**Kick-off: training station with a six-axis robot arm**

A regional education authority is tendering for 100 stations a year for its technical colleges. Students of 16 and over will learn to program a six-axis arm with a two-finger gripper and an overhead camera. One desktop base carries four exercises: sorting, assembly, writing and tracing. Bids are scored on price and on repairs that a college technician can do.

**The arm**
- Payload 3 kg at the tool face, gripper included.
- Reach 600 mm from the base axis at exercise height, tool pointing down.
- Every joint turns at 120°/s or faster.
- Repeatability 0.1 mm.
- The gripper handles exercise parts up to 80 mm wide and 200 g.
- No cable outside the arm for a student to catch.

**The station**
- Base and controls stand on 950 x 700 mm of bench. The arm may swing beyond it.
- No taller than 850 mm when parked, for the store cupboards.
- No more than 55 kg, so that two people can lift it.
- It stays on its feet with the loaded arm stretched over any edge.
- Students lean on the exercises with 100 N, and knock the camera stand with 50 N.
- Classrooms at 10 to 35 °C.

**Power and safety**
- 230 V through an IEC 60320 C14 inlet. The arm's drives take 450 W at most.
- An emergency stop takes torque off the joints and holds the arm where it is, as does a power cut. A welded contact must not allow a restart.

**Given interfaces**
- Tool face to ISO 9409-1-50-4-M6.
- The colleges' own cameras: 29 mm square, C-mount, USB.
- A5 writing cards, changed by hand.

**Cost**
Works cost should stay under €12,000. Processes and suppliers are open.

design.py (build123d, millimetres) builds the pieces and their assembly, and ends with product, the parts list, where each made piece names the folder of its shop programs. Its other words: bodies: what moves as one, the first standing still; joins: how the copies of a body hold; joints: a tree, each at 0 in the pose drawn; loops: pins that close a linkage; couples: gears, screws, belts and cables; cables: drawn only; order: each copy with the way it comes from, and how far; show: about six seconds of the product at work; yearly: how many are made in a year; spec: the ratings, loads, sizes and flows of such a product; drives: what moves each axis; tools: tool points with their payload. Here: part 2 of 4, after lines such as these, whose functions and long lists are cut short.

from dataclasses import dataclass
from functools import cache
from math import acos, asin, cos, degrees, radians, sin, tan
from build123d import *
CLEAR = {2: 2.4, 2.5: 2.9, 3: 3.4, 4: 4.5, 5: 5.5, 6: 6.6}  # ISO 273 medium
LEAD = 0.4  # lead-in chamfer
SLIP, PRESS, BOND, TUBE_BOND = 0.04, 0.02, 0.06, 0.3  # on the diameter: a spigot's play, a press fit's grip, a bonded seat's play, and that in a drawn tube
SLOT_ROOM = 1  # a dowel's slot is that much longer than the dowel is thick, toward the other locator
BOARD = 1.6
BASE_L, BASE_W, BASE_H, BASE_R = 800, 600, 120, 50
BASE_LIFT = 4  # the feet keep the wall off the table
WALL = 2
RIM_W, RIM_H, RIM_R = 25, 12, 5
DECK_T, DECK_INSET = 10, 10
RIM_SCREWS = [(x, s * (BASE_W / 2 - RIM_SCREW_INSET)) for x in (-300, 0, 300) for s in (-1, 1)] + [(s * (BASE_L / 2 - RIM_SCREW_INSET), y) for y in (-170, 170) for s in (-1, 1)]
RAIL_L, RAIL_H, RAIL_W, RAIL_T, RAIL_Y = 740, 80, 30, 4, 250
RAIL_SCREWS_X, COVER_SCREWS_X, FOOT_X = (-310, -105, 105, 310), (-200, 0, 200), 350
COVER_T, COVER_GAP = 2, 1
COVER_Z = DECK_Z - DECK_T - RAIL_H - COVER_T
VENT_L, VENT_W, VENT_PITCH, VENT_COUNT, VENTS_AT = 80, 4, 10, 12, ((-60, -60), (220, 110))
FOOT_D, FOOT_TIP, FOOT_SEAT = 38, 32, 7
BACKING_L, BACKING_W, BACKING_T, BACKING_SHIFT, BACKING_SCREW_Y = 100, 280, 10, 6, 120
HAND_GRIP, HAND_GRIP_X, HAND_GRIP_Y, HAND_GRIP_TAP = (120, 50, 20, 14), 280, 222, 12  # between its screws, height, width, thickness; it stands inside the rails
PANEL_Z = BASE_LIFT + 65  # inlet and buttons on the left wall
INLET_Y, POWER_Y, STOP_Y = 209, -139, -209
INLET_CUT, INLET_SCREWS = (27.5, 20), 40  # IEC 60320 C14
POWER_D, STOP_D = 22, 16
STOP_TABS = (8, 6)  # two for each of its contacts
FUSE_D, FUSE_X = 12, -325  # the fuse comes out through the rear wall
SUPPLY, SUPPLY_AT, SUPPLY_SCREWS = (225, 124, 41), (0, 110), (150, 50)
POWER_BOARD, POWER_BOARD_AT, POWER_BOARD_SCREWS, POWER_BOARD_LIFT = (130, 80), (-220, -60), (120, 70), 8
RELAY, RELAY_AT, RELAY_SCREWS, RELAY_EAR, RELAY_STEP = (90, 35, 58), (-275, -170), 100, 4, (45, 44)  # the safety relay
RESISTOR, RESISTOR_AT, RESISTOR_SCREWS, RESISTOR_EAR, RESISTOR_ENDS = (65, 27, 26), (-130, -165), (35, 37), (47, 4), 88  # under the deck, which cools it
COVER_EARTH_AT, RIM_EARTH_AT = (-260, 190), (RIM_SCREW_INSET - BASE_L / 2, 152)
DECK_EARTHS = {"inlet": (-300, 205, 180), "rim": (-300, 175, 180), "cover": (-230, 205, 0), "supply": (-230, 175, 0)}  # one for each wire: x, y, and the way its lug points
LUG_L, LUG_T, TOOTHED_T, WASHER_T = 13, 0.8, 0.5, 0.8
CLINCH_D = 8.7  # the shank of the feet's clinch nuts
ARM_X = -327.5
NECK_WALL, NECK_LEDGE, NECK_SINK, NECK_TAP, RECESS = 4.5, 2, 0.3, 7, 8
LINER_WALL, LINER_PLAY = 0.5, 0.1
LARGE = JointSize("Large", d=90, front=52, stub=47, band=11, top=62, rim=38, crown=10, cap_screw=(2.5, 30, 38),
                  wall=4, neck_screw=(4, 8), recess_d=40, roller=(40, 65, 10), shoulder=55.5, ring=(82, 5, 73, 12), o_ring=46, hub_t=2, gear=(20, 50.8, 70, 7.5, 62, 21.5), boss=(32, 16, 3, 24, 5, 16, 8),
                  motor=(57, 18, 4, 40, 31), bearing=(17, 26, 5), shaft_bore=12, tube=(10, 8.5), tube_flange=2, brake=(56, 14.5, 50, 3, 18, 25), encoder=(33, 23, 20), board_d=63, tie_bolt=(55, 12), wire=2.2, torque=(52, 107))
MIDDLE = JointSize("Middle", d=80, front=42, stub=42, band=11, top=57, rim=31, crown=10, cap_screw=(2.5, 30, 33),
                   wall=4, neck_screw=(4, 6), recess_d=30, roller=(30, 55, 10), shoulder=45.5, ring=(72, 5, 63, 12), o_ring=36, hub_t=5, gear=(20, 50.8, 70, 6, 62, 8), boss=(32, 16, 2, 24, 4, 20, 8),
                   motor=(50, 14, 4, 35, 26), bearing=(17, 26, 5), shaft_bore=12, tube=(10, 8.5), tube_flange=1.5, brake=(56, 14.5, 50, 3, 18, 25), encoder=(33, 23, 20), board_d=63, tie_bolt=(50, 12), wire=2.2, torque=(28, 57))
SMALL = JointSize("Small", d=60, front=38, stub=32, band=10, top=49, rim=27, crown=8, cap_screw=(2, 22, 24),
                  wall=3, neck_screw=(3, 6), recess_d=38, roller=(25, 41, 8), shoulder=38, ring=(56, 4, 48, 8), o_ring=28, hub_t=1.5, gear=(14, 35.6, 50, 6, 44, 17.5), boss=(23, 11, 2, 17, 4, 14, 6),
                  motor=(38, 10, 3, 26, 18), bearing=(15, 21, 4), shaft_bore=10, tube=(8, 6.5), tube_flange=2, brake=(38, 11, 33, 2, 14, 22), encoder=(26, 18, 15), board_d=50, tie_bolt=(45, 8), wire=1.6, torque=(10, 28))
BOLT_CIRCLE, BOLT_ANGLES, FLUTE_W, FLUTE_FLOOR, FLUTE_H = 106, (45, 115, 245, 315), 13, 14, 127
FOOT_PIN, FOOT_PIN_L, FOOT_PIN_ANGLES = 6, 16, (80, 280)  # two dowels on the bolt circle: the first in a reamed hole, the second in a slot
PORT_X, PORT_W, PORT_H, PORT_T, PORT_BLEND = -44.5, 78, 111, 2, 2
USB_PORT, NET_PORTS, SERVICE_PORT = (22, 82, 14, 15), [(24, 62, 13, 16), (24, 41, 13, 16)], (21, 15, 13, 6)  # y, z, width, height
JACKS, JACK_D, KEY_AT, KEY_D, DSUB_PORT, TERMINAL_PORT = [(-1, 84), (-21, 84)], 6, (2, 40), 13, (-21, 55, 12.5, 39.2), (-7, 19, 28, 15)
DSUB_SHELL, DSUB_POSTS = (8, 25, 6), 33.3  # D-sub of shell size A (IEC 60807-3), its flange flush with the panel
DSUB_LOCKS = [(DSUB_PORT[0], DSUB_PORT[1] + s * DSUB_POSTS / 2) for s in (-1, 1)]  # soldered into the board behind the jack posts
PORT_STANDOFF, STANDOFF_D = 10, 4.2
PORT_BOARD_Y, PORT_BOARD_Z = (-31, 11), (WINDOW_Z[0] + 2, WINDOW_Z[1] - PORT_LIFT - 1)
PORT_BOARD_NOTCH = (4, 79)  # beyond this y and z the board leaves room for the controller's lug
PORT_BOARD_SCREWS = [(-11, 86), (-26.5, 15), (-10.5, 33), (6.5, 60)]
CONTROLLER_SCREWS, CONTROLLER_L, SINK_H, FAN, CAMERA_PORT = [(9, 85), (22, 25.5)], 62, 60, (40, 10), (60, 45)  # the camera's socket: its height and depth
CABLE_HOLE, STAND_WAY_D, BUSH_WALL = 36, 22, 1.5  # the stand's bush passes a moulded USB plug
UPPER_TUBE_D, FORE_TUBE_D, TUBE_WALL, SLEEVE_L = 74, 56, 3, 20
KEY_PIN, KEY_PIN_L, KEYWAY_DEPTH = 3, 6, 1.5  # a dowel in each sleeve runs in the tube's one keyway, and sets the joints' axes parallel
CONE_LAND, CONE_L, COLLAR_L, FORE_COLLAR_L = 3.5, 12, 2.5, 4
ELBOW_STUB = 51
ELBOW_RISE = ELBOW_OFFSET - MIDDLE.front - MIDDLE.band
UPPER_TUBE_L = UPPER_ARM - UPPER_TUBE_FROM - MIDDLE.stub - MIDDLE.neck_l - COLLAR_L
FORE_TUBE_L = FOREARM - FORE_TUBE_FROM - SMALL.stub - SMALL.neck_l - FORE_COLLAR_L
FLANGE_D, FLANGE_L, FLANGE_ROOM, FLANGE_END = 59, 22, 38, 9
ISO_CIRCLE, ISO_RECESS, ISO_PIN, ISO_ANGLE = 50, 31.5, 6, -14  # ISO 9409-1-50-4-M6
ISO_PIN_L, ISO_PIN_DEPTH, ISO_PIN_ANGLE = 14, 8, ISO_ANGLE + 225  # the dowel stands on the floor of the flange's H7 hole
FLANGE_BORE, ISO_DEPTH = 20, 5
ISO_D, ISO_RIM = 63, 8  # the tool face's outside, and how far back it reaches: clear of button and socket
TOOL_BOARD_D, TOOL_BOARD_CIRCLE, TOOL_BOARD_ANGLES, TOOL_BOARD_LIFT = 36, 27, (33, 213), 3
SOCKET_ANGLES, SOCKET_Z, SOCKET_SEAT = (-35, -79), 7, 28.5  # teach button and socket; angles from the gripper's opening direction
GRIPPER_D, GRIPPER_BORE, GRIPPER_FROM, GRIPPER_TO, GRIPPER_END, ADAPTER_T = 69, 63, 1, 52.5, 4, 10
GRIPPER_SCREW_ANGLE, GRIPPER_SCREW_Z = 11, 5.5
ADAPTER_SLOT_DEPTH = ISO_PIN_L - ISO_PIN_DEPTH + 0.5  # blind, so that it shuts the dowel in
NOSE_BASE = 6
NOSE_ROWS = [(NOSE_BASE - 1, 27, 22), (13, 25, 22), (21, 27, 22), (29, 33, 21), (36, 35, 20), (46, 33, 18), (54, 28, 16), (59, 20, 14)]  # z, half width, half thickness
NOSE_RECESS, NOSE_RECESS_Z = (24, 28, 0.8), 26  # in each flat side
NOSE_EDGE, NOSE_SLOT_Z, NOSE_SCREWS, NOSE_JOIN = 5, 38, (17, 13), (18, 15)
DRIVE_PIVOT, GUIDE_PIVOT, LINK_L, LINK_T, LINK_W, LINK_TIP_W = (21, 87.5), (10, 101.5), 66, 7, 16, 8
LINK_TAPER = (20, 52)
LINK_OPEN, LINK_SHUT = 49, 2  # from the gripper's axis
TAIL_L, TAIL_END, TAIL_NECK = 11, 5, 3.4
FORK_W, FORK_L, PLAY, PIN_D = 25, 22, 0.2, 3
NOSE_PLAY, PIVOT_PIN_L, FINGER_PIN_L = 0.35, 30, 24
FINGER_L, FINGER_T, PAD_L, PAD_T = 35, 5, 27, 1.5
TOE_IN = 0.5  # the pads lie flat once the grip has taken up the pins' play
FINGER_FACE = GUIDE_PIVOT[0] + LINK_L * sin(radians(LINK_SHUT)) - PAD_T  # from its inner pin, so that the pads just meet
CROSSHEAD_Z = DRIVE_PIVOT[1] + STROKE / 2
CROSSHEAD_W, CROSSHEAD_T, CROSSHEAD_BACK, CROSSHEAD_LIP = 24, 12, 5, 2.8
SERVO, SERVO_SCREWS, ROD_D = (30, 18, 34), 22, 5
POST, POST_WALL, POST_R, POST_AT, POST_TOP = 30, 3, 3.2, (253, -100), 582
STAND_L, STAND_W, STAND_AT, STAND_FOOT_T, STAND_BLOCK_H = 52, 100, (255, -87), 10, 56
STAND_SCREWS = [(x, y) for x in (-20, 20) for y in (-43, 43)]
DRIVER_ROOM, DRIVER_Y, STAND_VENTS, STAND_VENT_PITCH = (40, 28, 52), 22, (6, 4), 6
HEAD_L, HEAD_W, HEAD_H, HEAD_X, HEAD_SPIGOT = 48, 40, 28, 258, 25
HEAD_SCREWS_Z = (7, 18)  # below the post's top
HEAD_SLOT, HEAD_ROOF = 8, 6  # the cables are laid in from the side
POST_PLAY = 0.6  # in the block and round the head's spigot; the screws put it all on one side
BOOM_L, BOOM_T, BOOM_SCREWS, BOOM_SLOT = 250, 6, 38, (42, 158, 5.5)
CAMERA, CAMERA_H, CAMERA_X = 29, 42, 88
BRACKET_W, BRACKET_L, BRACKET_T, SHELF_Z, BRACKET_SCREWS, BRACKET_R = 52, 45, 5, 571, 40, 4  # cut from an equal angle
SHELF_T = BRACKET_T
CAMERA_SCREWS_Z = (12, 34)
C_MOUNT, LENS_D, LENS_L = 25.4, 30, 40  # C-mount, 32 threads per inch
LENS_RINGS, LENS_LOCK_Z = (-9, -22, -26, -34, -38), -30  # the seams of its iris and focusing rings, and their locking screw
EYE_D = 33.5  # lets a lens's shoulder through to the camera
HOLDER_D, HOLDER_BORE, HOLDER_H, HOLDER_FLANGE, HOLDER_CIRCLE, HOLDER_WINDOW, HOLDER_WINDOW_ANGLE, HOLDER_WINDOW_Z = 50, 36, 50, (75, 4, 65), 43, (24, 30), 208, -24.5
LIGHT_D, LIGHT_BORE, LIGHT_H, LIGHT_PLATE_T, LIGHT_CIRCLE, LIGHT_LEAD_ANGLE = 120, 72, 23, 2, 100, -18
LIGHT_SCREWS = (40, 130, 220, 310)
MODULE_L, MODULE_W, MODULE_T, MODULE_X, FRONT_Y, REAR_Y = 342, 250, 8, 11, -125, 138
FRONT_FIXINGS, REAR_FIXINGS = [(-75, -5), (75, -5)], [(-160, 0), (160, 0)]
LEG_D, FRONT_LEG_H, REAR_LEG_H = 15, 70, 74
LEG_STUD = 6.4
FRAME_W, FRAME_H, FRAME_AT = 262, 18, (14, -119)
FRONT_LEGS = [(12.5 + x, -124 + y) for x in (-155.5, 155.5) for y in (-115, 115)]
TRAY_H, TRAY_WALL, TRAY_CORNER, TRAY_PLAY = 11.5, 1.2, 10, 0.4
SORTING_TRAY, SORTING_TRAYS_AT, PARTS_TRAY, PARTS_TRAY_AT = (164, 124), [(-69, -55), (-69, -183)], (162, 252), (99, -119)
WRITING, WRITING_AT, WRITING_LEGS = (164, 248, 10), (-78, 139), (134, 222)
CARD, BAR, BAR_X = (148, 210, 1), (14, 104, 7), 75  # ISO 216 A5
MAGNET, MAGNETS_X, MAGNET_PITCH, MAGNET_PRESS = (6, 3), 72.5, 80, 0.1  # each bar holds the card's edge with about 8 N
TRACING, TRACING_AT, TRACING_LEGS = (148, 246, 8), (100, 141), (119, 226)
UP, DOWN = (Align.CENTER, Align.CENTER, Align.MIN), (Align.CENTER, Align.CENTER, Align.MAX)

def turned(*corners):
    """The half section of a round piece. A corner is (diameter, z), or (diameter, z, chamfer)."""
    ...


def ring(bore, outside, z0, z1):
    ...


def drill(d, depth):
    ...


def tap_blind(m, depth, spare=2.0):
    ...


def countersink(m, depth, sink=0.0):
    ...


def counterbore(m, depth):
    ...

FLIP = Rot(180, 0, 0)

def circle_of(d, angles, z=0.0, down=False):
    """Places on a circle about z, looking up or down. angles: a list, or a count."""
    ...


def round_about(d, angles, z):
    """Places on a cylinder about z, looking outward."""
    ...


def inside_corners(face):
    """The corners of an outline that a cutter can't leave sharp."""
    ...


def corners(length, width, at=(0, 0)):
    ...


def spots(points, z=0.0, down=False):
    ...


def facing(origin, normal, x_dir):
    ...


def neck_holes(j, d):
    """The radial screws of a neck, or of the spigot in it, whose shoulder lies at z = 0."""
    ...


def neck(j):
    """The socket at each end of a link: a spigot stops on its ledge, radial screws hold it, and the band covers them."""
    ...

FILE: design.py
def make_port_board():
    """In the panel's xy; its parts stand on +z, toward the panel."""
    with BuildPart() as board:
        with BuildSketch():
            with Locations((-sum(PORT_BOARD_Y) / 2, sum(PORT_BOARD_Z) / 2)):
                RectangleRounded(PORT_BOARD_Y[1] - PORT_BOARD_Y[0], PORT_BOARD_Z[1] - PORT_BOARD_Z[0], 4)
            with Locations((-PORT_BOARD_NOTCH[0], PORT_BOARD_NOTCH[1])):
                RectangleRounded(20, 20, 2, align=(Align.MAX, Align.MIN), mode=Mode.SUBTRACT)
            with Locations(*[(-y, z) for y, z in PORT_BOARD_SCREWS + DSUB_LOCKS]):
                Circle(1.6, mode=Mode.SUBTRACT)
        extrude(amount=BOARD)
    return board.part


def key_pin_at(j, collar_l, tube_d):
    """The outer end of a sleeve's dowel, looking outward."""
    return round_about(tube_d - 2 * (TUBE_WALL - KEYWAY_DEPTH + 0.2), [0], j.neck_l + collar_l + SLEEVE_L / 2)[0]


def tube_end(j, collar_l, tube_d, land):
    """Spigot for a neck, a collar that squares the tube's faced end, and a sleeve that is bonded into the tube."""
    spigot, sleeve, top = j.neck_bore - SLIP, tube_d - 2 * TUBE_WALL - TUBE_BOND, j.neck_l + collar_l
    bore = min(spigot - 12, sleeve - 6)
    with BuildPart() as end:
        revolve(turned((round(bore), 0, LEAD), (spigot, 0, LEAD), (spigot, j.neck_l + 0.1), (j.d, j.neck_l + 0.1), (j.d, j.neck_l + land), (tube_d, top), (sleeve, top),
                       (sleeve, top + SLEEVE_L, 1), (round(bore), top + SLEEVE_L, LEAD)), Axis.Z)
        with Locations(*neck_holes(j, spigot)):
            drill(j.neck_screw[0], (spigot - bore) / 2 + 1)
        with Locations(key_pin_at(j, collar_l, tube_d)):
            drill(KEY_PIN - PRESS, (tube_d - bore) / 2)
    return end.part


def make_shoulder_cone():
    return tube_end(LARGE, CONE_L, UPPER_TUBE_D, CONE_LAND)


def make_elbow_collar():
    return tube_end(MIDDLE, COLLAR_L, UPPER_TUBE_D, COLLAR_L - 1)


def make_forearm_collar():
    return tube_end(SMALL, FORE_COLLAR_L, FORE_TUBE_D, FORE_COLLAR_L - 1.5)


def link_tube(d, length):
    with BuildPart() as tube:
        revolve(ring(d - 2 * TUBE_WALL, d, 0, length), Axis.Z)
        Box(d / 2 - TUBE_WALL + KEYWAY_DEPTH, KEY_PIN + SLIP, length, align=(Align.MIN, Align.CENTER, Align.MIN), mode=Mode.SUBTRACT)
    return tube.part


def make_upper_tube():
    return link_tube(UPPER_TUBE_D, UPPER_TUBE_L)


def make_forearm_tube():
    return link_tube(FORE_TUBE_D, FORE_TUBE_L)


ELBOW_NECKS = facing((0, 0, ELBOW_RISE), (0, 0, 1), (1, 0, 0)), facing((ELBOW_STUB, 0, 0), (1, 0, 0), (0, 0, 1))


def elbow_bend(walls):
    """A quarter turn from the middle size down to the small one. walls: at the ends and half way; none gives the outside."""
    steps = 6
    with BuildPart() as bend:
        for k in range(steps + 1):
            a = radians(90 * k / steps)
            inside = Vector(ELBOW_STUB - (ELBOW_STUB - MIDDLE.d / 2) * cos(a), 0, ELBOW_RISE - (ELBOW_RISE - SMALL.d / 2) * sin(a))
            outside = Vector(ELBOW_STUB - (ELBOW_STUB + MIDDLE.d / 2) * cos(a), 0, ELBOW_RISE - (ELBOW_RISE + SMALL.d / 2) * sin(a))
            across = (inside - outside).normalized()
            with BuildSketch(Plane(origin=(inside + outside) / 2, x_dir=across, z_dir=across.cross(Vector(0, -1, 0)))):
                Circle((inside - outside).length / 2 - walls[0] - (walls[1] - walls[0]) * sin(2 * a))
        loft()
    return bend.part


ELBOW_WALLS = ((SMALL.d - SMALL.way_d) / 2, 5)


def make_elbow():
    with BuildPart() as elbow:
        add(elbow_bend((0, 0)))
        add(elbow_bend(ELBOW_WALLS), mode=Mode.SUBTRACT)
        for at, j in zip(ELBOW_NECKS, (MIDDLE, SMALL)):
            with Locations(at):
                add(neck(j))
    return elbow.part


ISO_PIN_AT = circle_of(ISO_CIRCLE, [ISO_PIN_ANGLE])[0]


def make_tool_flange():
    """z = 0 is the tool face; the neck points to -z."""
    with BuildPart() as flange:
        revolve(turned((FLANGE_ROOM, -FLANGE_L), (FLANGE_D, -FLANGE_L), (FLANGE_D, -ISO_RIM), (ISO_D, -ISO_RIM, LEAD), (ISO_D, 0, 0.6), (ISO_RECESS, 0, LEAD), (ISO_RECESS, -ISO_DEPTH), (FLANGE_BORE, -ISO_DEPTH, LEAD), (FLANGE_BORE, -FLANGE_END), (FLANGE_ROOM, -FLANGE_END)), Axis.Z)
        with Locations(Pos(0, 0, -FLANGE_L) * FLIP):
            add(neck(SMALL))
        with Locations(*circle_of(ISO_CIRCLE, [ISO_ANGLE + 90 * k for k in range(4)])):
            tap_blind(6, 7.5)
        with Locations(ISO_PIN_AT):
            drill(ISO_PIN, ISO_PIN_DEPTH)
        with Locations(*circle_of(TOOL_BOARD_CIRCLE, TOOL_BOARD_ANGLES, -ISO_DEPTH)):
            drill(2.5, FLANGE_END - ISO_DEPTH)
        with Locations(*round_about(FLANGE_D, SOCKET_ANGLES, SOCKET_Z - FLANGE_L)):
            drill(8, (FLANGE_D - FLANGE_ROOM) / 2 + 1)
            drill(13, FLANGE_D / 2 - SOCKET_SEAT)  # spot face
    return flange.part


def make_tool_board():
    """Its top, with the gripper's socket, looks out through the flange's bore."""
    with BuildPart() as board:
        with BuildSketch():
            Circle(TOOL_BOARD_D / 2)
            with Locations(*circle_of(TOOL_BOARD_CIRCLE, TOOL_BOARD_ANGLES)):
                Circle(1.35, mode=Mode.SUBTRACT)
        extrude(amount=BOARD)
    return board.part


# ---------------------------------------------------------------- gripper
GRIPPER_SCREWS = [GRIPPER_SCREW_ANGLE + 90 * k for k in range(4)]
ISO_SCREWS = [ISO_ANGLE + 90 * k for k in range(4)]


def make_gripper_adapter():
    """Its spigot centres it in the tool flange, and the flange's dowel clocks it in a radial slot."""
    outside, spigot = GRIPPER_BORE - SLIP, ISO_RECESS - SLIP
    with BuildPart() as adapter:
        revolve(turned((FLANGE_BORE, -4, LEAD), (spigot, -4, LEAD), (spigot, 0), (outside, 0), (outside, ADAPTER_T, LEAD), (FLANGE_BORE, ADAPTER_T, LEAD)), Axis.Z)
        with Locations(*circle_of(ISO_CIRCLE, ISO_SCREWS, ADAPTER_T)):
            drill(CLEAR[6], ADAPTER_T)
        with BuildSketch():
            with Locations(ISO_PIN_AT):
                SlotOverall(ISO_PIN + SLOT_ROOM, ISO_PIN + SLIP)
        extrude(amount=ADAPTER_SLOT_DEPTH, mode=Mode.SUBTRACT)
        with Locations(*round_about(outside, GRIPPER_SCREWS, GRIPPER_SCREW_Z)):
            tap_blind(3, 6.5)
    return adapter.part


def make_gripper_body():
    floor = GRIPPER_TO - GRIPPER_END
    with BuildPart() as body:
        revolve(turned((GRIPPER_BORE, GRIPPER_FROM, LEAD), (GRIPPER_D, GRIPPER_FROM, 0.8), (GRIPPER_D, GRIPPER_TO), (ROD_D + 7, GRIPPER_TO), (ROD_D + 7, floor),
                       (GRIPPER_BORE - 1, floor), (GRIPPER_BORE - 1, ADAPTER_T), (GRIPPER_BORE, ADAPTER_T)), Axis.Z)
        with Locations(*round_about(GRIPPER_D, GRIPPER_SCREWS, GRIPPER_SCREW_Z)):
            countersink(3, 4, NECK_SINK)
        with Locations(*spots([(-SERVO_SCREWS / 2, 0), (SERVO_SCREWS / 2, 0)], GRIPPER_TO)):
            countersink(3, GRIPPER_END)
        with Locations(*spots(corners(2 * NOSE_SCREWS[0], 2 * NOSE_SCREWS[1]), GRIPPER_TO)):
            drill(CLEAR[3], GRIPPER_END)
    return body.part


def nose_skin(under=0.0):
    with BuildPart() as skin:
        for z, half_width, half_thickness in NOSE_ROWS:
            with BuildSketch(Plane.XY.offset(z)):
                RectangleRounded(2 * half_width, 2 * (half_thickness - under), NOSE_EDGE)
        loft()
    return skin.part


def make_gripper_nose():
    """One half, on +y; the other is the same piece turned about z. Its base lies on z = 0."""
    room = LINK_W / 2 + NOSE_PLAY
    with BuildPart() as recess:
        with BuildSketch(Plane.XZ):
            with Locations((0, NOSE_RECESS_Z)):
                RectangleRounded(*NOSE_RECESS[:2], NOSE_EDGE)
        extrude(amount=-GRIPPER_D / 2)
        add(nose_skin(NOSE_RECESS[2]), mode=Mode.SUBTRACT)
    with BuildPart() as nose:
        add(nose_skin())
        add(recess.part, mode=Mode.SUBTRACT)
        revolve(turned((0, 0), (GRIPPER_D, 0), (GRIPPER_D - 2, 4), (GRIPPER_D - 6, NOSE_BASE), (0, NOSE_BASE)), Axis.Z)
        split(bisect_by=Plane.XZ, keep=Keep.BOTTOM)
        with BuildSketch(Plane.XZ):  # the room for rod, crosshead and links
            with BuildLine():
                side = [(ROD_D + 1, 0), (ROD_D + 1, 19), (CROSSHEAD_W / 2 + 1, 19), (CROSSHEAD_W / 2 + 1, 26), (DRIVE_PIVOT[0] + 3, 29), (GRIPPER_D / 2 - 0.5, NOSE_SLOT_Z + 2), (GRIPPER_D / 2 + 4, NOSE_SLOT_Z + 2), (GRIPPER_D / 2 + 4, 70)]
                Polyline(*side, *[(-x, z) for x, z in reversed(side)], close=True)
            make_face()
        extrude(amount=-room, mode=Mode.SUBTRACT)
        with Locations(*[facing((s * x, room, z - GRIPPER_TO), (0, -1, 0), (1, 0, 0)) for s in (-1, 1) for x, z in (DRIVE_PIVOT, GUIDE_PIVOT)]):
            drill(PIN_D + 0.05, PIVOT_PIN_L / 2 - room + 0.6)
        with Locations(*spots([(s * NOSE_SCREWS[0], NOSE_SCREWS[1]) for s in (-1, 1)], down=True)):
            drill(2.4, 10.5)
        with Locations(facing((NOSE_JOIN[0], 25, NOSE_JOIN[1]), (0, 1, 0), (1, 0, 0))):  # one screw goes in from each side
            drill(3.2, 25)
            drill(6.2, 25 - 5)
        with Locations(facing((-NOSE_JOIN[0], 0, NOSE_JOIN[1]), (0, -1, 0), (1, 0, 0))):
            drill(2.4, 10)
    return nose.part


TAIL_ANGLE = 90 + (LINK_OPEN + LINK_SHUT) / 2  # from the link; the tail points straight inward at half stroke


def make_drive_link():
    """Along +x from its pivot, the pins along z. Its tail runs in the crosshead."""
    with BuildPart() as link:
        with BuildSketch() as outline:
            with Locations((LINK_L / 2, 0)):
                SlotCenterToCenter(LINK_L, LINK_T)
            with Locations(Rot(0, 0, TAIL_ANGLE) * Pos(TAIL_L / 2, 0)):
                Rectangle(TAIL_L, TAIL_NECK)
            with Locations(Rot(0, 0, TAIL_ANGLE) * Pos(TAIL_L, 0)):
                Circle(TAIL_END / 2)
            fillet(inside_corners(outline.face()), 2.1)
        extrude(amount=LINK_W / 2, both=True)
        with BuildSketch(Plane.XZ):  # it narrows toward the finger
            for s in (-1, 1):
                with BuildLine():
                    Polyline((LINK_TAPER[0], s * LINK_W / 2), (LINK_TAPER[1], s * LINK_TIP_W / 2), (LINK_L + LINK_T, s * LINK_TIP_W / 2), (LINK_L + LINK_T, s * LINK_W / 2), close=True)
                make_face()
        extrude(amount=LINK_T, both=True, mode=Mode.SUBTRACT)
        with Locations(*spots([(0, 0), (LINK_L, 0)], LINK_W / 2)):
            drill(PIN_D + 0.05, LINK_W)
    return link.part


def make_guide_link():
    """Along +x from its pivot, the pins along y; its fork takes the finger."""
    inside = LINK_W / 2 + PLAY
    with BuildPart() as link:
        with BuildSketch(Plane.XZ):
            with Locations((LINK_L / 2, 0)):
                SlotCenterToCenter(LINK_L, LINK_T)
        extrude(amount=FORK_W, both=True)
        with BuildSketch():
            with BuildLine():
                side = [(-LINK_T, LINK_W / 2), (LINK_L - FORK_L - 14, LINK_W / 2), (LINK_L - FORK_L + 6, FORK_W / 2), (LINK_L + LINK_T, FORK_W / 2)]
                Polyline(*side, *[(x, -y) for x, y in reversed(side)], close=True)
            make_face()
            with Locations((LINK_L, 0)):
                SlotOverall(2 * FORK_L, 2 * inside, mode=Mode.SUBTRACT)
        extrude(amount=LINK_T, both=True, mode=Mode.INTERSECT)
        with Locations(facing((0, FORK_W / 2, 0), (0, 1, 0), (1, 0, 0))):
            drill(PIN_D + 0.05, FORK_W)
        with Locations(facing((LINK_L, FORK_W / 2, 0), (0, 1, 0), (1, 0, 0))):
            drill(PIN_D - PRESS, FORK_W)
    return link.part


KNUCKLE = (DRIVE_PIVOT[0] - GUIDE_PIVOT[0], DRIVE_PIVOT[1] - GUIDE_PIVOT[1])  # from a finger's inner pin to its outer one
FINGER_TIP = Pos(-FINGER_FACE, FINGER_L) * Rot(0, 0, TOE_IN)


def make_finger():
    """Its inner pin is the origin; x points outward and y to the tip."""
    with BuildPart() as finger:
        with BuildSketch() as outline:
            with Locations((0, 0), KNUCKLE):
                Circle(LINK_T / 2 + 0.5)
            with Locations((4, 2)):
                Circle(2)
            with Locations(FINGER_TIP * Pos(0, -PAD_L - 2)):
                Rectangle(FINGER_T, FINGER_T, align=(Align.MIN, Align.MIN))
                make_hull()
                Rectangle(FINGER_T, PAD_L + 2, align=(Align.MIN, Align.MIN))
            fillet(outline.vertices().sort_by(Axis.Y)[-2:], 0.8)
            fillet(inside_corners(outline.face()), 2.1)
        extrude(amount=LINK_W / 2, both=True)
        with Locations((KNUCKLE[0], KNUCKLE[1] + LINK_T / 2 + 1.5, 0)):  # the clevis for the drive link
            Box(4 * LINK_T, 2 * LINK_T, LINK_TIP_W + 2 * PLAY, align=(Align.CENTER, Align.MAX, Align.CENTER), mode=Mode.SUBTRACT)
        with Locations((0, 0, LINK_W / 2)):
            drill(PIN_D + 0.05, LINK_W)
        with Locations((*KNUCKLE, LINK_W / 2)):
            drill(PIN_D - PRESS, LINK_W)
    return finger.part


def make_finger_pad():
    with BuildPart() as pad:
        Box(PAD_L - 1, LINK_W, PAD_T, align=UP)
    return pad.part


def make_crosshead():
    """x across the gripper, y along the rod; the links' tails run in its two grooves."""
    groove = TAIL_END + 0.1
    with BuildPart() as head:
        with BuildSketch():
            with Locations((0, (CROSSHEAD_LIP - CROSSHEAD_BACK) / 2)):
                RectangleRounded(CROSSHEAD_W, groove + CROSSHEAD_BACK + CROSSHEAD_LIP, 0.6)
            with Locations((-CROSSHEAD_W / 2, 0), (CROSSHEAD_W / 2, 0)):
                RectangleRounded(13, groove, 2.2, mode=Mode.SUBTRACT)
        extrude(amount=CROSSHEAD_T / 2, both=True)
        with Locations(facing((0, -groove / 2 - CROSSHEAD_BACK, 0), (0, -1, 0), (1, 0, 0))):
            tap_blind(3, 7)
    return head.part


def servo_case():
    """Its front face lies on z = 0."""
    with BuildPart() as case:
        with BuildSketch():
            RectangleRounded(SERVO[0], SERVO[1], 3)
        extrude(amount=-SERVO[2])
        drill(ROD_D + 0.1, SERVO[2] - 4)
        with Locations((-SERVO_SCREWS / 2, 0), (SERVO_SCREWS / 2, 0)):
            drill(3, 6)
    return case.part


ROD_OUT = CROSSHEAD_Z - (TAIL_END + 0.1) / 2 - CROSSHEAD_BACK - (GRIPPER_TO - GRIPPER_END)


def servo_rod():
    with BuildPart() as rod:
        revolve(turned((0, -18), (ROD_D, -18), (ROD_D, ROD_OUT), (3, ROD_OUT), (3, ROD_OUT + 5.5), (0, ROD_OUT + 5.5)), Axis.Z)
    return rod.part


def tapping_screw(length):
    with BuildPart() as screw:
        revolve(turned((0, -length), (2.9, -length, 1), (2.9, 0), (5.6, 0), (5.6, 2.2, 0.8), (0, 2.2)), Axis.Z)
    return screw.part


def teach_button():
    with BuildPart() as button:
        revolve(turned((0, -8), (8, -8), (8, 0), (12.4, 0), (12.4, 9.5, 0.6), (10, 9.5), (10, 9), (8.6, 9), (8.6, 10), (0, 10)), Axis.Z)
    return button.part


def tool_socket():
    with BuildPart() as socket:
        revolve(turned((0, -8), (8, -8), (8, 0), (12.4, 0), (12.4, 3), (10.5, 3), (10.5, 5), (12, 5), (12, 10, 0.5), (9, 10), (9, 5), (0, 5)), Axis.Z)
        with Locations(*circle_of(4.5, 4, 5)):
            Cylinder(0.5, 4, align=UP)
    return socket.part


# ---------------------------------------------------------------- base
def on_left_wall(y):
    return facing((-BASE_L / 2, y, PANEL_Z), (-1, 0, 0), (0, -1, 0))


FUSE = facing((FUSE_X, BASE_W / 2, PANEL_Z), (0, 1, 0), (1, 0, 0))


def base_outline(inset):
    with BuildSketch() as outline:
        RectangleRounded(BASE_L - 2 * inset, BASE_W - 2 * inset, BASE_R - inset)
    return outline.sketch


def make_wall():
    """One strip, rolled at the corners and welded shut at the back."""
    with BuildPart() as wall:
        with BuildSketch(Plane.XY.offset(BASE_LIFT)):
            add(base_outline(0))
            add(base_outline(WALL), mode=Mode.SUBTRACT)
        extrude(amount=BASE_H - RIM_R)
        with BuildSketch(Plane(on_left_wall(INLET_Y))):
            RectangleRounded(*INLET_CUT, 1.5)
            with Locations((-INLET_SCREWS / 2, 0), (INLET_SCREWS / 2, 0)):
                Circle(CLEAR[3] / 2)
        extrude(amount=-WALL, mode=Mode.SUBTRACT)
        for at, d in ((on_left_wall(POWER_Y), POWER_D), (on_left_wall(STOP_Y), STOP_D), (FUSE, FUSE_D)):
            with Locations(at):
                drill(d + 0.3, WALL)
    return wall.part


def make_rim():
    with BuildPart() as rim:
        with BuildSketch(Plane.XY.offset(RIM_H - RIM_R - 0.5)):
            add(base_outline(0))
        extrude(amount=RIM_R + 0.5)
        fillet(rim.edges().group_by(Axis.Z)[-1], RIM_R)
        split(bisect_by=Plane.XY.offset(RIM_H - RIM_R), keep=Keep.TOP)
        extrude(base_outline(WALL + 0.2), amount=RIM_H - RIM_R)  # the rebate takes the wall
        extrude(base_outline(RIM_W), amount=RIM_H, mode=Mode.SUBTRACT)
        with Locations(*spots(RIM_SCREWS + [RIM_EARTH_AT], down=True)):
            tap_blind(4, 7.2)
    return rim.part


ARM_BOLTS, ARM_PINS = ([(ARM_X + BOLT_CIRCLE / 2 * cos(radians(a)), BOLT_CIRCLE / 2 * sin(radians(a))) for a in angles] for angles in (BOLT_ANGLES, FOOT_PIN_ANGLES))
BACKING_SCREWS = [(ARM_X + BACKING_SHIFT, s * BACKING_SCREW_Y) for s in (-1, 1)]
HAND_GRIPS_AT = corners(2 * HAND_GRIP_X, 2 * HAND_GRIP_Y)
GRIP_SCREWS = [(x + s * HAND_GRIP[0] / 2, y) for x, y in HAND_GRIPS_AT for s in (-1, 1)]
RAIL_SCREWS = [(x, s * RAIL_Y) for s in (-1, 1) for x in RAIL_SCREWS_X]
COVER_SCREWS = [(x, s * RAIL_Y) for s in (-1, 1) for x in COVER_SCREWS_X]
MODULE_SCREWS = [(MODULE_X + x, FRONT_Y + y) for x, y in FRONT_FIXINGS] + [(MODULE_X + x, REAR_Y + y) for x, y in REAR_FIXINGS]
STAND_BOLTS = [(STAND_AT[0] + x, STAND_AT[1] + y) for x, y in STAND_SCREWS]
RESISTOR_BOLTS = corners(*RESISTOR_SCREWS, RESISTOR_AT)
RELAY_BOLTS = [(RELAY_AT[0] + s * RELAY_SCREWS / 2, RELAY_AT[1]) for s in (-1, 1)]
STAND_WAYS = [POST_AT, (STAND_AT[0], STAND_AT[1] + DRIVER_Y)]  # cables go down under the post and under the light driver


def make_deck():
    with BuildPart() as deck:
        extrude(base_outline(DECK_INSET), amount=DECK_T)
        for points, d in ((RIM_SCREWS + [RIM_EARTH_AT], CLEAR[4]), (ARM_BOLTS + GRIP_SCREWS, CLEAR[6]), (ARM_PINS, FOOT_PIN - PRESS), (STAND_BOLTS, CLEAR[5]), (MODULE_SCREWS, 5), ([(ARM_X, 0)], CABLE_HOLE), (STAND_WAYS, STAND_WAY_D)):
            with Locations(*spots(points, DECK_T)):
                drill(d, DECK_T)
        with Locations(*spots(RAIL_SCREWS + BACKING_SCREWS + RESISTOR_BOLTS + [earth[:2] for earth in DECK_EARTHS.values()], down=True)):
            tap_blind(4, 7.1, spare=1.6)
    return deck.part


def make_backing_plate():
    with BuildPart() as plate:
        with BuildSketch():
            with Locations((ARM_X + BACKING_SHIFT, 0)):
                RectangleRounded(BACKING_L, BACKING_W, 10)
        extrude(amount=BACKING_T)
        for points, d in ((ARM_BOLTS, 6), (BACKING_SCREWS, CLEAR[4]), ([(ARM_X, 0)], CABLE_HOLE)):
            with Locations(*spots(points, BACKING_T)):
                drill(d, BACKING_T)
    return plate.part


def make_rail():
    """A channel along x, open toward -y, with its screws on y = 0."""
    with BuildPart() as rail:
        with BuildSketch(Plane.YZ):
            Rectangle(RAIL_W, RAIL_H)
            with Locations((-RAIL_T, 0)):
                Rectangle(RAIL_W, RAIL_H - 2 * RAIL_T, mode=Mode.SUBTRACT)
        extrude(amount=RAIL_L / 2, both=True)
        with Locations(*[(x, 0, RAIL_H / 2) for x in RAIL_SCREWS_X]):
            drill(CLEAR[4], RAIL_T)
        for xs, d in ((RAIL_SCREWS_X, 12), (COVER_SCREWS_X, 4), ((-FOOT_X, FOOT_X), CLINCH_D)):  # the first let the driver through
            with Locations(*spots([(x, 0) for x in xs], -RAIL_H / 2, down=True)):
                drill(d, RAIL_T)
    return rail.part


def make_bottom_cover():
    with BuildPart() as cover:
        with BuildSketch():
            add(base_outline(WALL + COVER_GAP))
            for at in VENTS_AT:
                with Locations(at):
                    with GridLocations(VENT_PITCH, 0, VENT_COUNT, 1):
                        SlotOverall(VENT_L, VENT_W, rotation=90, mode=Mode.SUBTRACT)
            for points, m in ((COVER_SCREWS + corners(*SUPPLY_SCREWS, SUPPLY_AT) + RELAY_BOLTS, 4), (corners(2 * FOOT_X, 2 * RAIL_Y), 6), (corners(*POWER_BOARD_SCREWS, POWER_BOARD_AT), 3)):
                with Locations(*points):
                    Circle(CLEAR[m] / 2, mode=Mode.SUBTRACT)
            with Locations(COVER_EARTH_AT):  # for the clinched earth stud
                Circle(2, mode=Mode.SUBTRACT)
        extrude(amount=COVER_T)
    return cover.part


def make_power_board():
    with BuildPart() as board:
        with BuildSketch():
            RectangleRounded(*POWER_BOARD, 3)
            with Locations(*corners(*POWER_BOARD_SCREWS)):
                Circle(1.6, mode=Mode.SUBTRACT)
        extrude(amount=BOARD)
    return board.part

def hand_grip():
    """A bow along x; it stands on z = 0 and is tapped from below."""
    length, height, width, thick = HAND_GRIP
    with BuildPart() as bow:
        with BuildSketch(Plane.XZ):
            RectangleRounded(length + thick, 2 * height, 20)
            RectangleRounded(length - thick, 2 * (height - thick), 20 - thick, mode=Mode.SUBTRACT)
        extrude(amount=width / 2, both=True)
        chamfer(bow.edges().group_by(Axis.Y)[0] + bow.edges().group_by(Axis.Y)[-1], 3)
        split(bisect_by=Plane.XY, keep=Keep.TOP)
        with Locations(*spots([(-length / 2, 0), (length / 2, 0)], down=True)):
            drill(6, HAND_GRIP_TAP)
    return bow.part


def rubber_foot():
    with BuildPart() as foot:
        revolve(turned((6.4, 0), (FOOT_D, 0), (FOOT_TIP, -COVER_Z), (13, -COVER_Z), (13, -FOOT_SEAT), (6.4, -FOOT_SEAT)), Axis.Z)
    return foot.part


def power_supply():
    length, width, height = SUPPLY
    with BuildPart() as supply:
        Box(length, width, height, align=UP)
        with Locations((-length / 2, 0, 14)):  # the step with the screw terminals
            Box(36, width - 4, height, align=UP, mode=Mode.SUBTRACT)
        with Locations((length / 4, 0, height)):  # fan
            drill(58, 2)
        with Locations(*spots(corners(*SUPPLY_SCREWS), down=True)):
            drill(4, 6)
    return supply.part


def mains_inlet():
    """The flange's back lies on z = 0."""
    with BuildPart() as inlet:
        with BuildSketch():
            RectangleRounded(31, 24, 2)
            with Locations((-INLET_SCREWS / 2, 0), (INLET_SCREWS / 2, 0)):
                Circle(5)
            make_hull()
        extrude(amount=3)
        with BuildSketch():
            RectangleRounded(INLET_CUT[0] - 0.4, INLET_CUT[1] - 0.4, 2.3)
        extrude(amount=-16)
        with BuildSketch(Plane.XY.offset(3)):
            Polygon((-12.3, -8.3), (12.3, -8.3), (12.3, 3.3), (7.3, 8.3), (-7.3, 8.3), (-12.3, 3.3), align=None)
        extrude(amount=-16.5, mode=Mode.SUBTRACT)
        with Locations((-7, -2, -14), (7, -2, -14), (0, 2, -14)):
            Box(2, 4, 15.5, align=UP)
        with Locations((-7, -2, -16), (7, -2, -16), (0, 2, -16)):
            Box(0.8, 6.3, 8, align=DOWN)
        with Locations((-INLET_SCREWS / 2, 0, 3), (INLET_SCREWS / 2, 0, 3)):
            countersink(3, 3)
    return inlet.part


def power_button():
    with BuildPart() as button:
        revolve(turned((0, -30), (20, -30), (20, -16), (POWER_D, -16), (POWER_D, 0), (26, 0), (26, 2.4, 1.2), (18, 2.4), (18, 1.8), (16.4, 1.8), (16.4, 2.6), (0, 2.6)), Axis.Z)
        with Locations((-5.5, 0, -30), (5.5, 0, -30)):
            Box(0.8, 4.8, 7, align=DOWN)
    return button.part


def stop_button():
    """Collar and contact block."""
    with BuildPart() as body:
        revolve(turned((0, -32), (15, -32), (15, -12), (STOP_D, -12), (STOP_D, 0), (25, 0), (25, 2, 0.6), (21, 3.5), (21, 8), (8.2, 8), (8.2, -6), (0, -6)), Axis.Z)
        with Locations(*spots(corners(*STOP_TABS), -32)):
            Box(0.6, 2.8, 6, align=DOWN)
    return body.part


def stop_head():
    with BuildPart() as head:
        revolve(turned((0, -2), (8, -2), (8, 8.5), (22, 8.5), (22.5, 15), (25, 17), (25, 21, 1.5), (0, 22)), Axis.Z)
    return head.part


def fuse_holder():
    with BuildPart() as holder:
        revolve(turned((0, -32), (11, -32), (11, -10), (FUSE_D, -10), (FUSE_D, 0), (15, 0), (15, 3), (11, 3), (11, 6), (0, 6)), Axis.Z)
    return holder.part


def brake_resistor():
    with BuildPart() as resistor:
        Box(*RESISTOR, align=UP)
        Box(RESISTOR[0], *RESISTOR_EAR, align=UP)
        with Locations(*spots(corners(*RESISTOR_SCREWS), RESISTOR_EAR[1])):
            drill(CLEAR[4], RESISTOR_EAR[1])
        with Locations((0, 0, RESISTOR[2] / 2)):
            Cylinder(2, RESISTOR_ENDS, rotation=(0, 90, 0))
        with Locations((0, 0, RESISTOR[2])):  # thermal switch
            Cylinder(8, 6, align=UP)
    return resistor.part


def safety_relay():
    """Screw terminals at both ends, and two ears."""
    length, width, height = RELAY
    with BuildPart() as relay:
        Box(length, width, RELAY_STEP[1], align=UP)
        Box(RELAY_STEP[0], width, height, align=UP)
        Box(RELAY_SCREWS + 10, 12, RELAY_EAR, align=UP)
        with Locations(*[(s * RELAY_SCREWS / 2, 0, RELAY_EAR) for s in (-1, 1)]):
            drill(CLEAR[4], RELAY_EAR)
        with Locations((0, 0, RELAY_STEP[1])):
            with GridLocations(length - 12, 5, 2, 6):
                drill(3.5, 3)
    return relay.part


def cable_bush(hole):
    """Lines a cable way through the deck and the plate that lies against it; its collar is underneath."""
    bore, outside = hole - 2 * BUSH_WALL, hole - 2 * LINER_PLAY
    with BuildPart() as bush:
        revolve(turned((bore, -BUSH_WALL, 0.8), (hole + 4, -BUSH_WALL), (hole + 4, 0), (outside, 0), (outside, 2 * DECK_T), (bore, 2 * DECK_T, 0.8)), Axis.Z)
    return bush.part


def clinch_nut():
    with BuildPart() as part:
        revolve(turned((6, -0.9), (CLINCH_D, -0.9), (CLINCH_D, 0), (11, 0), (11, 4), (6, 4)), Axis.Z)
    return part.part


def earth_washer():
    with BuildPart() as washer:
        revolve(ring(4.3, 8, 0, TOOTHED_T), Axis.Z)
    return washer.part


def earth_lug():
    with BuildPart() as lug:
        with BuildSketch():
            Circle(4)
            Rectangle(LUG_L, 4, align=(Align.MIN, Align.CENTER))
            Circle(2.15, mode=Mode.SUBTRACT)
        extrude(amount=LUG_T)
    return lug.part


def earth_stud():
    """Its flush head lies on z = 0."""
    with BuildPart() as stud:
        revolve(turned((0, 0), (4, 0), (4, 12, LEAD), (0, 12)), Axis.Z)
    return stud.part


def clinch_standoff():
    """z = 0 is the panel's outside."""
    with BuildPart() as standoff:
        Cylinder(STANDOFF_D / 2, PORT_T + PORT_STANDOFF, align=UP)
        with Locations((0, 0, PORT_T + PORT_STANDOFF)):
            drill(3, 6.5)
    return standoff.part


def controller():
    """In the panel's xy, z = 0 on the panel's back: board, heat sink with upright fins, fan, sockets and two lugs."""
    board_x, middle, (fan, fan_t) = -USB_PORT[0] + USB_PORT[2] / 2, sum(PORT_BOARD_Z) / 2, FAN
    with BuildPart() as unit:
        with Locations((board_x - 0.1, middle, -0.5)):
            Box(BOARD, PORT_BOARD_Z[1] - PORT_BOARD_Z[0], CONTROLLER_L, align=(Align.MIN, Align.CENTER, Align.MAX))
        with Locations(facing((board_x + 1, middle, fan / 2 - CONTROLLER_L), (1, 0, 0), (0, 0, 1))):
            with Locations((0, 0, 9 + fan_t)):
                Box(fan, fan, fan_t, align=DOWN)
                drill(fan - 2, fan_t)
                Cylinder(9, fan_t, align=DOWN)
            Box(fan, SINK_H, 3, align=UP)
            with GridLocations(4.25, 0, 10, 1):
                Box(1.2, SINK_H, 9, align=UP)
        with Locations((board_x, CAMERA_PORT[0], -CAMERA_PORT[1])):  # it looks down
            Box(7, 14, 14, align=(Align.MAX, Align.MIN, Align.CENTER))
        for y, z, w, h in (USB_PORT, *NET_PORTS, SERVICE_PORT):
            with Locations((-y, z, PORT_T)):
                Box(w, h, 20, align=DOWN)
            with Locations((board_x, z, -1)):
                Box(6, h, 16, align=(Align.MAX, Align.CENTER, Align.MAX))
        with Locations(*[(-USB_PORT[0] + s * 3.4, USB_PORT[1], PORT_T) for s in (-1, 1)]):
            Box(5, 12.5, 9, align=DOWN, mode=Mode.SUBTRACT)
        for y, z, w, h in (*NET_PORTS, SERVICE_PORT):
            with Locations((-y, z, PORT_T)):
                Box(w - 3, h - 3, 12, align=DOWN, mode=Mode.SUBTRACT)
        for y, z in CONTROLLER_SCREWS:
            with Locations(((board_x - y) / 2, z, -PORT_STANDOFF)):
                Box(abs(board_x + y) + 8, 8, BOARD, align=DOWN)
            with Locations((-y, z, -PORT_STANDOFF)):
                drill(CLEAR[3], BOARD)
    return unit.part


def dsub_socket():
    """This and the next three stand on the port board."""
    flange, (width, length, height) = PORT_STANDOFF + PORT_T, DSUB_SHELL
    with BuildPart() as socket:
        Box(*DSUB_PORT[2:], flange, align=UP)
        with BuildSketch(Plane.XY.offset(flange)) as shell:
            Trapezoid(length, width, 80, rotation=90)
            fillet(shell.vertices(), 2.4)
        extrude(amount=height)
        with Locations((0, 0, flange + height)):
            for x, count in ((1.42, 8), (-1.42, 7)):
                with Locations((x, 0)), GridLocations(0, 2.77, 1, count):
                    drill(1.1, 4)
        with BuildSketch(Plane.XY.offset(flange)):  # the jack posts
            with GridLocations(0, DSUB_POSTS, 1, 2):
                RegularPolygon(2.4, 6, major_radius=False)
                Circle(1.4, mode=Mode.SUBTRACT)
        extrude(amount=height - 1)
        with GridLocations(0, DSUB_POSTS, 1, 2):
            Cylinder(1.5, BOARD + 1, align=DOWN)
    return socket.part


def terminal_socket():
    with BuildPart() as socket:
        Box(TERMINAL_PORT[2], TERMINAL_PORT[3], PORT_STANDOFF + PORT_T + 0.6, align=UP)
        with Locations((0, 0, PORT_STANDOFF + PORT_T + 0.6)):
            with GridLocations(4.4, 7, 6, 2):
                Box(3.2, 4.6, 7, align=DOWN, mode=Mode.SUBTRACT)
    return socket.part


def jack_socket():
    with BuildPart() as socket:
        Box(8, 8, PORT_STANDOFF - 0.3, align=UP)
        Cylinder(JACK_D / 2, PORT_STANDOFF + PORT_T, align=UP)
        with Locations((0, 0, PORT_STANDOFF + PORT_T)):
            drill(3.6, 10)
    return socket.part


def start_key():
    with BuildPart() as key:
        top = PORT_STANDOFF + PORT_T + 1.2
        revolve(turned((0, 0), (KEY_D, 0), (KEY_D, top, 0.5), (KEY_D - 2.4, top), (KEY_D - 2.4, top - 0.5), (KEY_D - 3.6, top - 0.5), (KEY_D - 3.6, top), (0, top)), Axis.Z)
    return key.part


# ---------------------------------------------------------------- camera stand
POST_IN_STAND = (POST_AT[0] - STAND_AT[0], POST_AT[1] - STAND_AT[1])
POST_SCREWS_Z = (14, 42)  # above the foot
POST_L = POST_TOP - STAND_FOOT_T
DRIVER_SCREWS = [(-15, DRIVER_Y), (15, DRIVER_Y)]


def make_stand_foot():
    with BuildPart() as foot:
        with BuildSketch():
            RectangleRounded(STAND_L, STAND_W, 1.5)
        extrude(amount=STAND_FOOT_T)
        for points, d in ((STAND_SCREWS, CLEAR[5]), ([POST_IN_STAND, (0, DRIVER_Y)], STAND_WAY_D), (DRIVER_SCREWS, 3)):
            with Locations(*spots(points, STAND_FOOT_T)):
                drill(d, STAND_FOOT_T)
    return foot.part


def make_stand_block():
    """Holds the post, and covers the light driver."""
    with BuildPart() as block:
        with BuildSketch():
            RectangleRounded(STAND_L, STAND_W, 1.5)
            with Locations((POST_IN_STAND[0] + POST_PLAY / 2, POST_IN_STAND[1])):
                RectangleRounded(POST + POST_PLAY, POST + POST_PLAY, POST_R + 1, mode=Mode.SUBTRACT)
        extrude(amount=STAND_BLOCK_H)
        with BuildSketch():
            with Locations((0, DRIVER_Y)):
                RectangleRounded(DRIVER_ROOM[0], DRIVER_ROOM[1], 6.5)
        extrude(amount=DRIVER_ROOM[2], mode=Mode.SUBTRACT)
        with Locations((0, DRIVER_Y, STAND_BLOCK_H)):
            with GridLocations(STAND_VENT_PITCH, STAND_VENT_PITCH, *STAND_VENTS):
                drill(3.2, STAND_BLOCK_H - DRIVER_ROOM[2])
        with Locations(*spots(STAND_SCREWS, down=True)):
            tap_blind(5, 11.5)
        with Locations(*[facing((STAND_L / 2, POST_IN_STAND[1], z), (1, 0, 0), (0, 1, 0)) for z in POST_SCREWS_Z]):
            drill(6, STAND_L / 2 - POST_IN_STAND[0] - POST / 2)  # for two set screws
    return block.part


def make_post():
    with BuildPart() as post:
        with BuildSketch():
            RectangleRounded(POST, POST, POST_R + 1)
            RectangleRounded(POST - 2 * POST_WALL, POST - 2 * POST_WALL, POST_R + 1 - POST_WALL, mode=Mode.SUBTRACT)
        extrude(amount=POST_L)
        with Locations(*[facing((0, POST / 2, POST_L - z), (0, 1, 0), (1, 0, 0)) for z in HEAD_SCREWS_Z]):
            drill(CLEAR[4], POST_WALL)
    return post.part


def make_post_head():
    """Its spigot hangs in the post; the cables turn down through its open slot."""
    shift, spigot = HEAD_X - POST_AT[0], POST - 2 * POST_WALL - POST_PLAY
    with BuildPart() as head:
        with Locations((shift, 0, 0)):
            Box(HEAD_L, HEAD_W, HEAD_H, align=UP)
        with BuildSketch():
            with Locations((0, POST_PLAY / 2)):
                RectangleRounded(spigot, spigot, 2)
        extrude(amount=-HEAD_SPIGOT)
        with BuildSketch(Plane.YZ.offset(HEAD_SLOT / 2)):
            with Locations((0, HEAD_H - HEAD_ROOF)):
                SlotOverall(HEAD_H + 2 * HEAD_SPIGOT, HEAD_SLOT, rotation=90, align=(Align.MAX, Align.CENTER))
        extrude(amount=-HEAD_L, mode=Mode.SUBTRACT)
        with Locations(*[facing((0, POST / 2 - POST_WALL, -z), (0, 1, 0), (1, 0, 0)) for z in HEAD_SCREWS_Z]):
            drill(4, POST / 2 - POST_WALL)
        with Locations(*[facing((shift + s * BOOM_SCREWS / 2, -HEAD_W / 2, HEAD_H / 2), (0, -1, 0), (1, 0, 0)) for s in (-1, 1)]):
            tap_blind(4, 9.6)
    return head.part


BOOM_END = HEAD_X + HEAD_L / 2


def make_boom():
    """x as in the station, y upward, +z toward the front."""
    with BuildPart() as boom:
        with BuildSketch():
            with Locations((BOOM_END - BOOM_L / 2, 0)):
                RectangleRounded(BOOM_L, HEAD_H, 1.5)
            with Locations(((BOOM_SLOT[0] + BOOM_SLOT[1]) / 2, 0)):
                SlotOverall(BOOM_SLOT[1] - BOOM_SLOT[0], BOOM_SLOT[2], mode=Mode.SUBTRACT)
        extrude(amount=BOOM_T)
        with Locations(*[(HEAD_X + s * BOOM_SCREWS / 2, 0, BOOM_T) for s in (-1, 1)]):
            counterbore(4, BOOM_T)
    return boom.part


HOLDER_SCREWS = (0, 180, 270)
BOOM_AXIS = POST_TOP + HEAD_H / 2 - SHELF_Z


def make_camera_bracket():
    """The lens's axis is z, the shelf's underside z = 0."""
    back = CAMERA / 2 + BRACKET_T
    with BuildPart() as bracket:
        with Locations((0, back, 0)):
            Box(BRACKET_W, BRACKET_L, SHELF_T, align=(Align.CENTER, Align.MAX, Align.MIN))
            Box(BRACKET_W, BRACKET_T, BRACKET_L, align=(Align.CENTER, Align.MAX, Align.MIN))
        fillet(bracket.edges().filter_by(Axis.Y).group_by(Axis.Z)[-1], BRACKET_R)
        with Locations(FLIP):
            drill(EYE_D, SHELF_T + 0.5)
        with Locations(*circle_of(HOLDER_CIRCLE, HOLDER_SCREWS, SHELF_T)):
            countersink(3, SHELF_T)
        with Locations(*[facing((0, back, SHELF_T + z), (0, 1, 0), (1, 0, 0)) for z in CAMERA_SCREWS_Z]):
            countersink(3, BRACKET_T)
        with Locations(*[facing((s * BRACKET_SCREWS / 2, back, BOOM_AXIS), (0, 1, 0), (1, 0, 0)) for s in (-1, 1)]):
            drill(5, BRACKET_T)
    return bracket.part


def make_light_holder():
    """A sleeve round the lens, with a window for its focusing ring; it hangs from z = 0."""
    flange_d, flange_t, circle = HOLDER_FLANGE
    with BuildPart() as holder:
        revolve(turned((HOLDER_BORE, 0), (HOLDER_D, 0, LEAD), (HOLDER_D, flange_t + 6 - HOLDER_H), (HOLDER_D + 4, flange_t + 4 - HOLDER_H), (HOLDER_D + 4, flange_t - HOLDER_H),
                       (flange_d, flange_t - HOLDER_H, LEAD), (flange_d, -HOLDER_H), (HOLDER_BORE, -HOLDER_H, LEAD)), Axis.Z)
        with BuildSketch(Plane(round_about(HOLDER_D + 8, [HOLDER_WINDOW_ANGLE], HOLDER_WINDOW_Z)[0])):
            RectangleRounded(HOLDER_WINDOW[1], HOLDER_WINDOW[0], 3.2)
        extrude(amount=-HOLDER_D / 2, mode=Mode.SUBTRACT)
        with Locations(*circle_of(HOLDER_CIRCLE, HOLDER_SCREWS)):
            tap_blind(3, 5.8)
        with Locations(*circle_of(circle, 3, -HOLDER_H, down=True)):
            drill(3, flange_t)
    return holder.part


def make_light_plate():
    with BuildPart() as plate:
        revolve(ring(HOLDER_BORE, LIGHT_D, 0, LIGHT_PLATE_T), Axis.Z)
        with Locations(*circle_of(HOLDER_FLANGE[2], 3, down=True)):
            drill(CLEAR[3], LIGHT_PLATE_T)
        with Locations(*circle_of(LIGHT_CIRCLE, LIGHT_SCREWS, LIGHT_PLATE_T)):
            countersink(2.5, LIGHT_PLATE_T)
    return plate.part


def ring_light():
    """It hangs from z = 0; the lamps shine from a cone underneath."""
    with BuildPart() as light:
        revolve(turned((LIGHT_BORE, 0), (LIGHT_D, 0), (LIGHT_D, -LIGHT_H, 0.6), (LIGHT_D - 6, -LIGHT_H), (LIGHT_BORE, -10)), Axis.Z)
        with Locations(*circle_of(LIGHT_CIRCLE, LIGHT_SCREWS)):
            drill(2.5, 6)
        with Locations(*round_about(LIGHT_D - 2, [LIGHT_LEAD_ANGLE], -5)):
            Cylinder(3, 11, align=UP)
    return light.part


def camera():
    with BuildPart() as body:
        with BuildSketch():
            RectangleRounded(CAMERA, CAMERA, 1)
        extrude(amount=CAMERA_H)
        with Locations((2, -2, CAMERA_H)):
            Cylinder(4.2, 8, align=UP)
        with Locations(FLIP):
            drill(C_MOUNT, 8)
        with Locations(*[facing((0, CAMERA / 2, z), (0, 1, 0), (1, 0, 0)) for z in CAMERA_SCREWS_Z]):
            drill(3, 6)
    return body.part


def lens():
    """Its shoulder seats on the camera at z = 0."""
    with BuildPart() as barrel:
        revolve(turned((0, 4), (C_MOUNT, 4), (C_MOUNT, 0), (LENS_D, 0), (LENS_D, -LENS_L - 4), (LENS_D - 5, -LENS_L - 4), (LENS_D - 5, -LENS_L), (0, -LENS_L - 2)), Axis.Z)
        for z in LENS_RINGS:
            revolve(ring(LENS_D - 1.5, LENS_D, z - 0.8, z), Axis.Z, mode=Mode.SUBTRACT)
        with Locations(*round_about(LENS_D - 1, [HOLDER_WINDOW_ANGLE], LENS_LOCK_Z)):
            Cylinder(1.5, 2.5, align=UP)
    return barrel.part


def light_driver():
    with BuildPart() as driver:
        with BuildSketch():
            RectangleRounded(DRIVER_ROOM[0] - 3, DRIVER_ROOM[1] - 4, 6)
        extrude(amount=2)
        Box(22, DRIVER_ROOM[1] - 4, 30, align=UP)
        with Locations(*[(x, 0, 2) for x, _ in DRIVER_SCREWS]):
            drill(CLEAR[3], 2)
    return driver.part


# ---------------------------------------------------------------- exercise modules
REAR_LEGS = corners(*WRITING_LEGS, WRITING_AT) + corners(*TRACING_LEGS, TRACING_AT)


def relative(points, origin):
    return [(x - origin[0], y - origin[1]) for x, y in points]


def module_plate(y, fixings, legs):
    with BuildPart() as plate:
        with BuildSketch():
            RectangleRounded(MODULE_L, MODULE_W, 1.5)
        extrude(amount=MODULE_T)
        with Locations(*spots(fixings, MODULE_T)):
            counterbore(5, MODULE_T)
        with Locations(*spots(relative(legs, (MODULE_X, y)), down=True)):
            countersink(5, MODULE_T, 0.2)
    return plate.part


def make_front_plate():
    return module_plate(FRONT_Y, FRONT_FIXINGS, FRONT_LEGS)


def make_rear_plate():
    return module_plate(REAR_Y, REAR_FIXINGS, REAR_LEGS)


def make_rear_leg():
    with BuildPart() as pillar:
        revolve(turned((0, 0), (LEG_D, 0, LEAD), (LEG_D, REAR_LEG_H, LEAD), (0, REAR_LEG_H)), Axis.Z)
        with Locations(Pos(0, 0, REAR_LEG_H), FLIP):
            tap_blind(5, 12)
    return pillar.part


def make_front_leg():
    """Its stud screws into the tray frame from below."""
    top = FRONT_LEG_H + LEG_STUD
    with BuildPart() as pillar:
        revolve(turned((0, 0), (LEG_D, 0, LEAD), (LEG_D, FRONT_LEG_H, LEAD), (3.8, FRONT_LEG_H), (3.8, FRONT_LEG_H + 1.6), (5, FRONT_LEG_H + 1.6), (5, top, 0.5), (0, top)), Axis.Z)
        with Locations(FLIP):
            tap_blind(5, 12)
    return pillar.part


def tray_outline(size, grow=0.0):
    with BuildSketch() as outline:
        Rectangle(size[0] + 2 * grow, size[1] + 2 * grow)
        chamfer(outline.vertices(), TRAY_CORNER + grow * (2 - 2 ** 0.5))
        fillet(outline.vertices(), 4 + grow)
    return outline.sketch


TRAYS = [(SORTING_TRAY, at) for at in SORTING_TRAYS_AT] + [(PARTS_TRAY, PARTS_TRAY_AT)]


def make_tray_frame():
    floor = FRAME_H - TRAY_H
    with BuildPart() as frame:
        with BuildSketch():
            RectangleRounded(MODULE_L, FRAME_W, 1)
        extrude(amount=FRAME_H)
        with BuildSketch(Plane.XY.offset(floor)):
            for size, at in TRAYS:
                with Locations(*relative([at], FRAME_AT)):
                    add(tray_outline(size, TRAY_PLAY))
        extrude(amount=TRAY_H, mode=Mode.SUBTRACT)
        with Locations(*spots(relative(FRONT_LEGS, FRAME_AT), down=True)):
            drill(5, floor)
        with Locations(*spots(relative(MODULE_SCREWS[:2] + SORTING_TRAYS_AT[:1], FRAME_AT), floor)):  # one under each tray, to push it out; two let a driver through to the module's screws
            drill(10, floor)
    return frame.part


def tray(size):
    with BuildPart() as dish:
        extrude(tray_outline(size), amount=TRAY_H)
        with BuildSketch(Plane.XY.offset(TRAY_WALL)):
            add(tray_outline(size, -TRAY_WALL))
        extrude(amount=TRAY_H, mode=Mode.SUBTRACT)
    return dish.part


def make_sorting_tray():
    return tray(SORTING_TRAY)


def make_parts_tray():
    return tray(PARTS_TRAY)


BAR_MAGNETS = [(MAGNETS_X - BAR_X, s * MAGNET_PITCH / 2) for s in (-1, 1)]


def make_writing_frame():
    with BuildPart() as frame:
        with BuildSketch():
            RectangleRounded(WRITING[0], WRITING[1], 1.5)
        extrude(amount=WRITING[2])
        with Locations(*spots(corners(*WRITING_LEGS), WRITING[2])):
            counterbore(5, WRITING[2])
        with Locations(*spots(corners(2 * MAGNETS_X, MAGNET_PITCH), WRITING[2])):
            drill(MAGNET[0] + 0.1, MAGNET[1])
    return frame.part


def writing_card():
    with BuildPart() as card:
        Box(*CARD, align=UP)
    return card.part


def make_clamp_bar():
    """Two magnets hold it on the card; it lifts off by hand."""
    with BuildPart() as bar:
        with BuildSketch():
            SlotOverall(BAR[1], BAR[0], rotation=90)
        extrude(amount=BAR[2])
        chamfer(bar.edges().group_by(Axis.Z)[-1], 1.5)
        with Locations(*spots(BAR_MAGNETS, down=True)):
            drill(MAGNET[0] - MAGNET_PRESS, MAGNET[1])
    return bar.part


def magnet():
    with BuildPart() as disc:
        revolve(turned((0, 0), (MAGNET[0], 0, 0.2), (*MAGNET, 0.2), (0, MAGNET[1])), Axis.Z)
    return disc.part
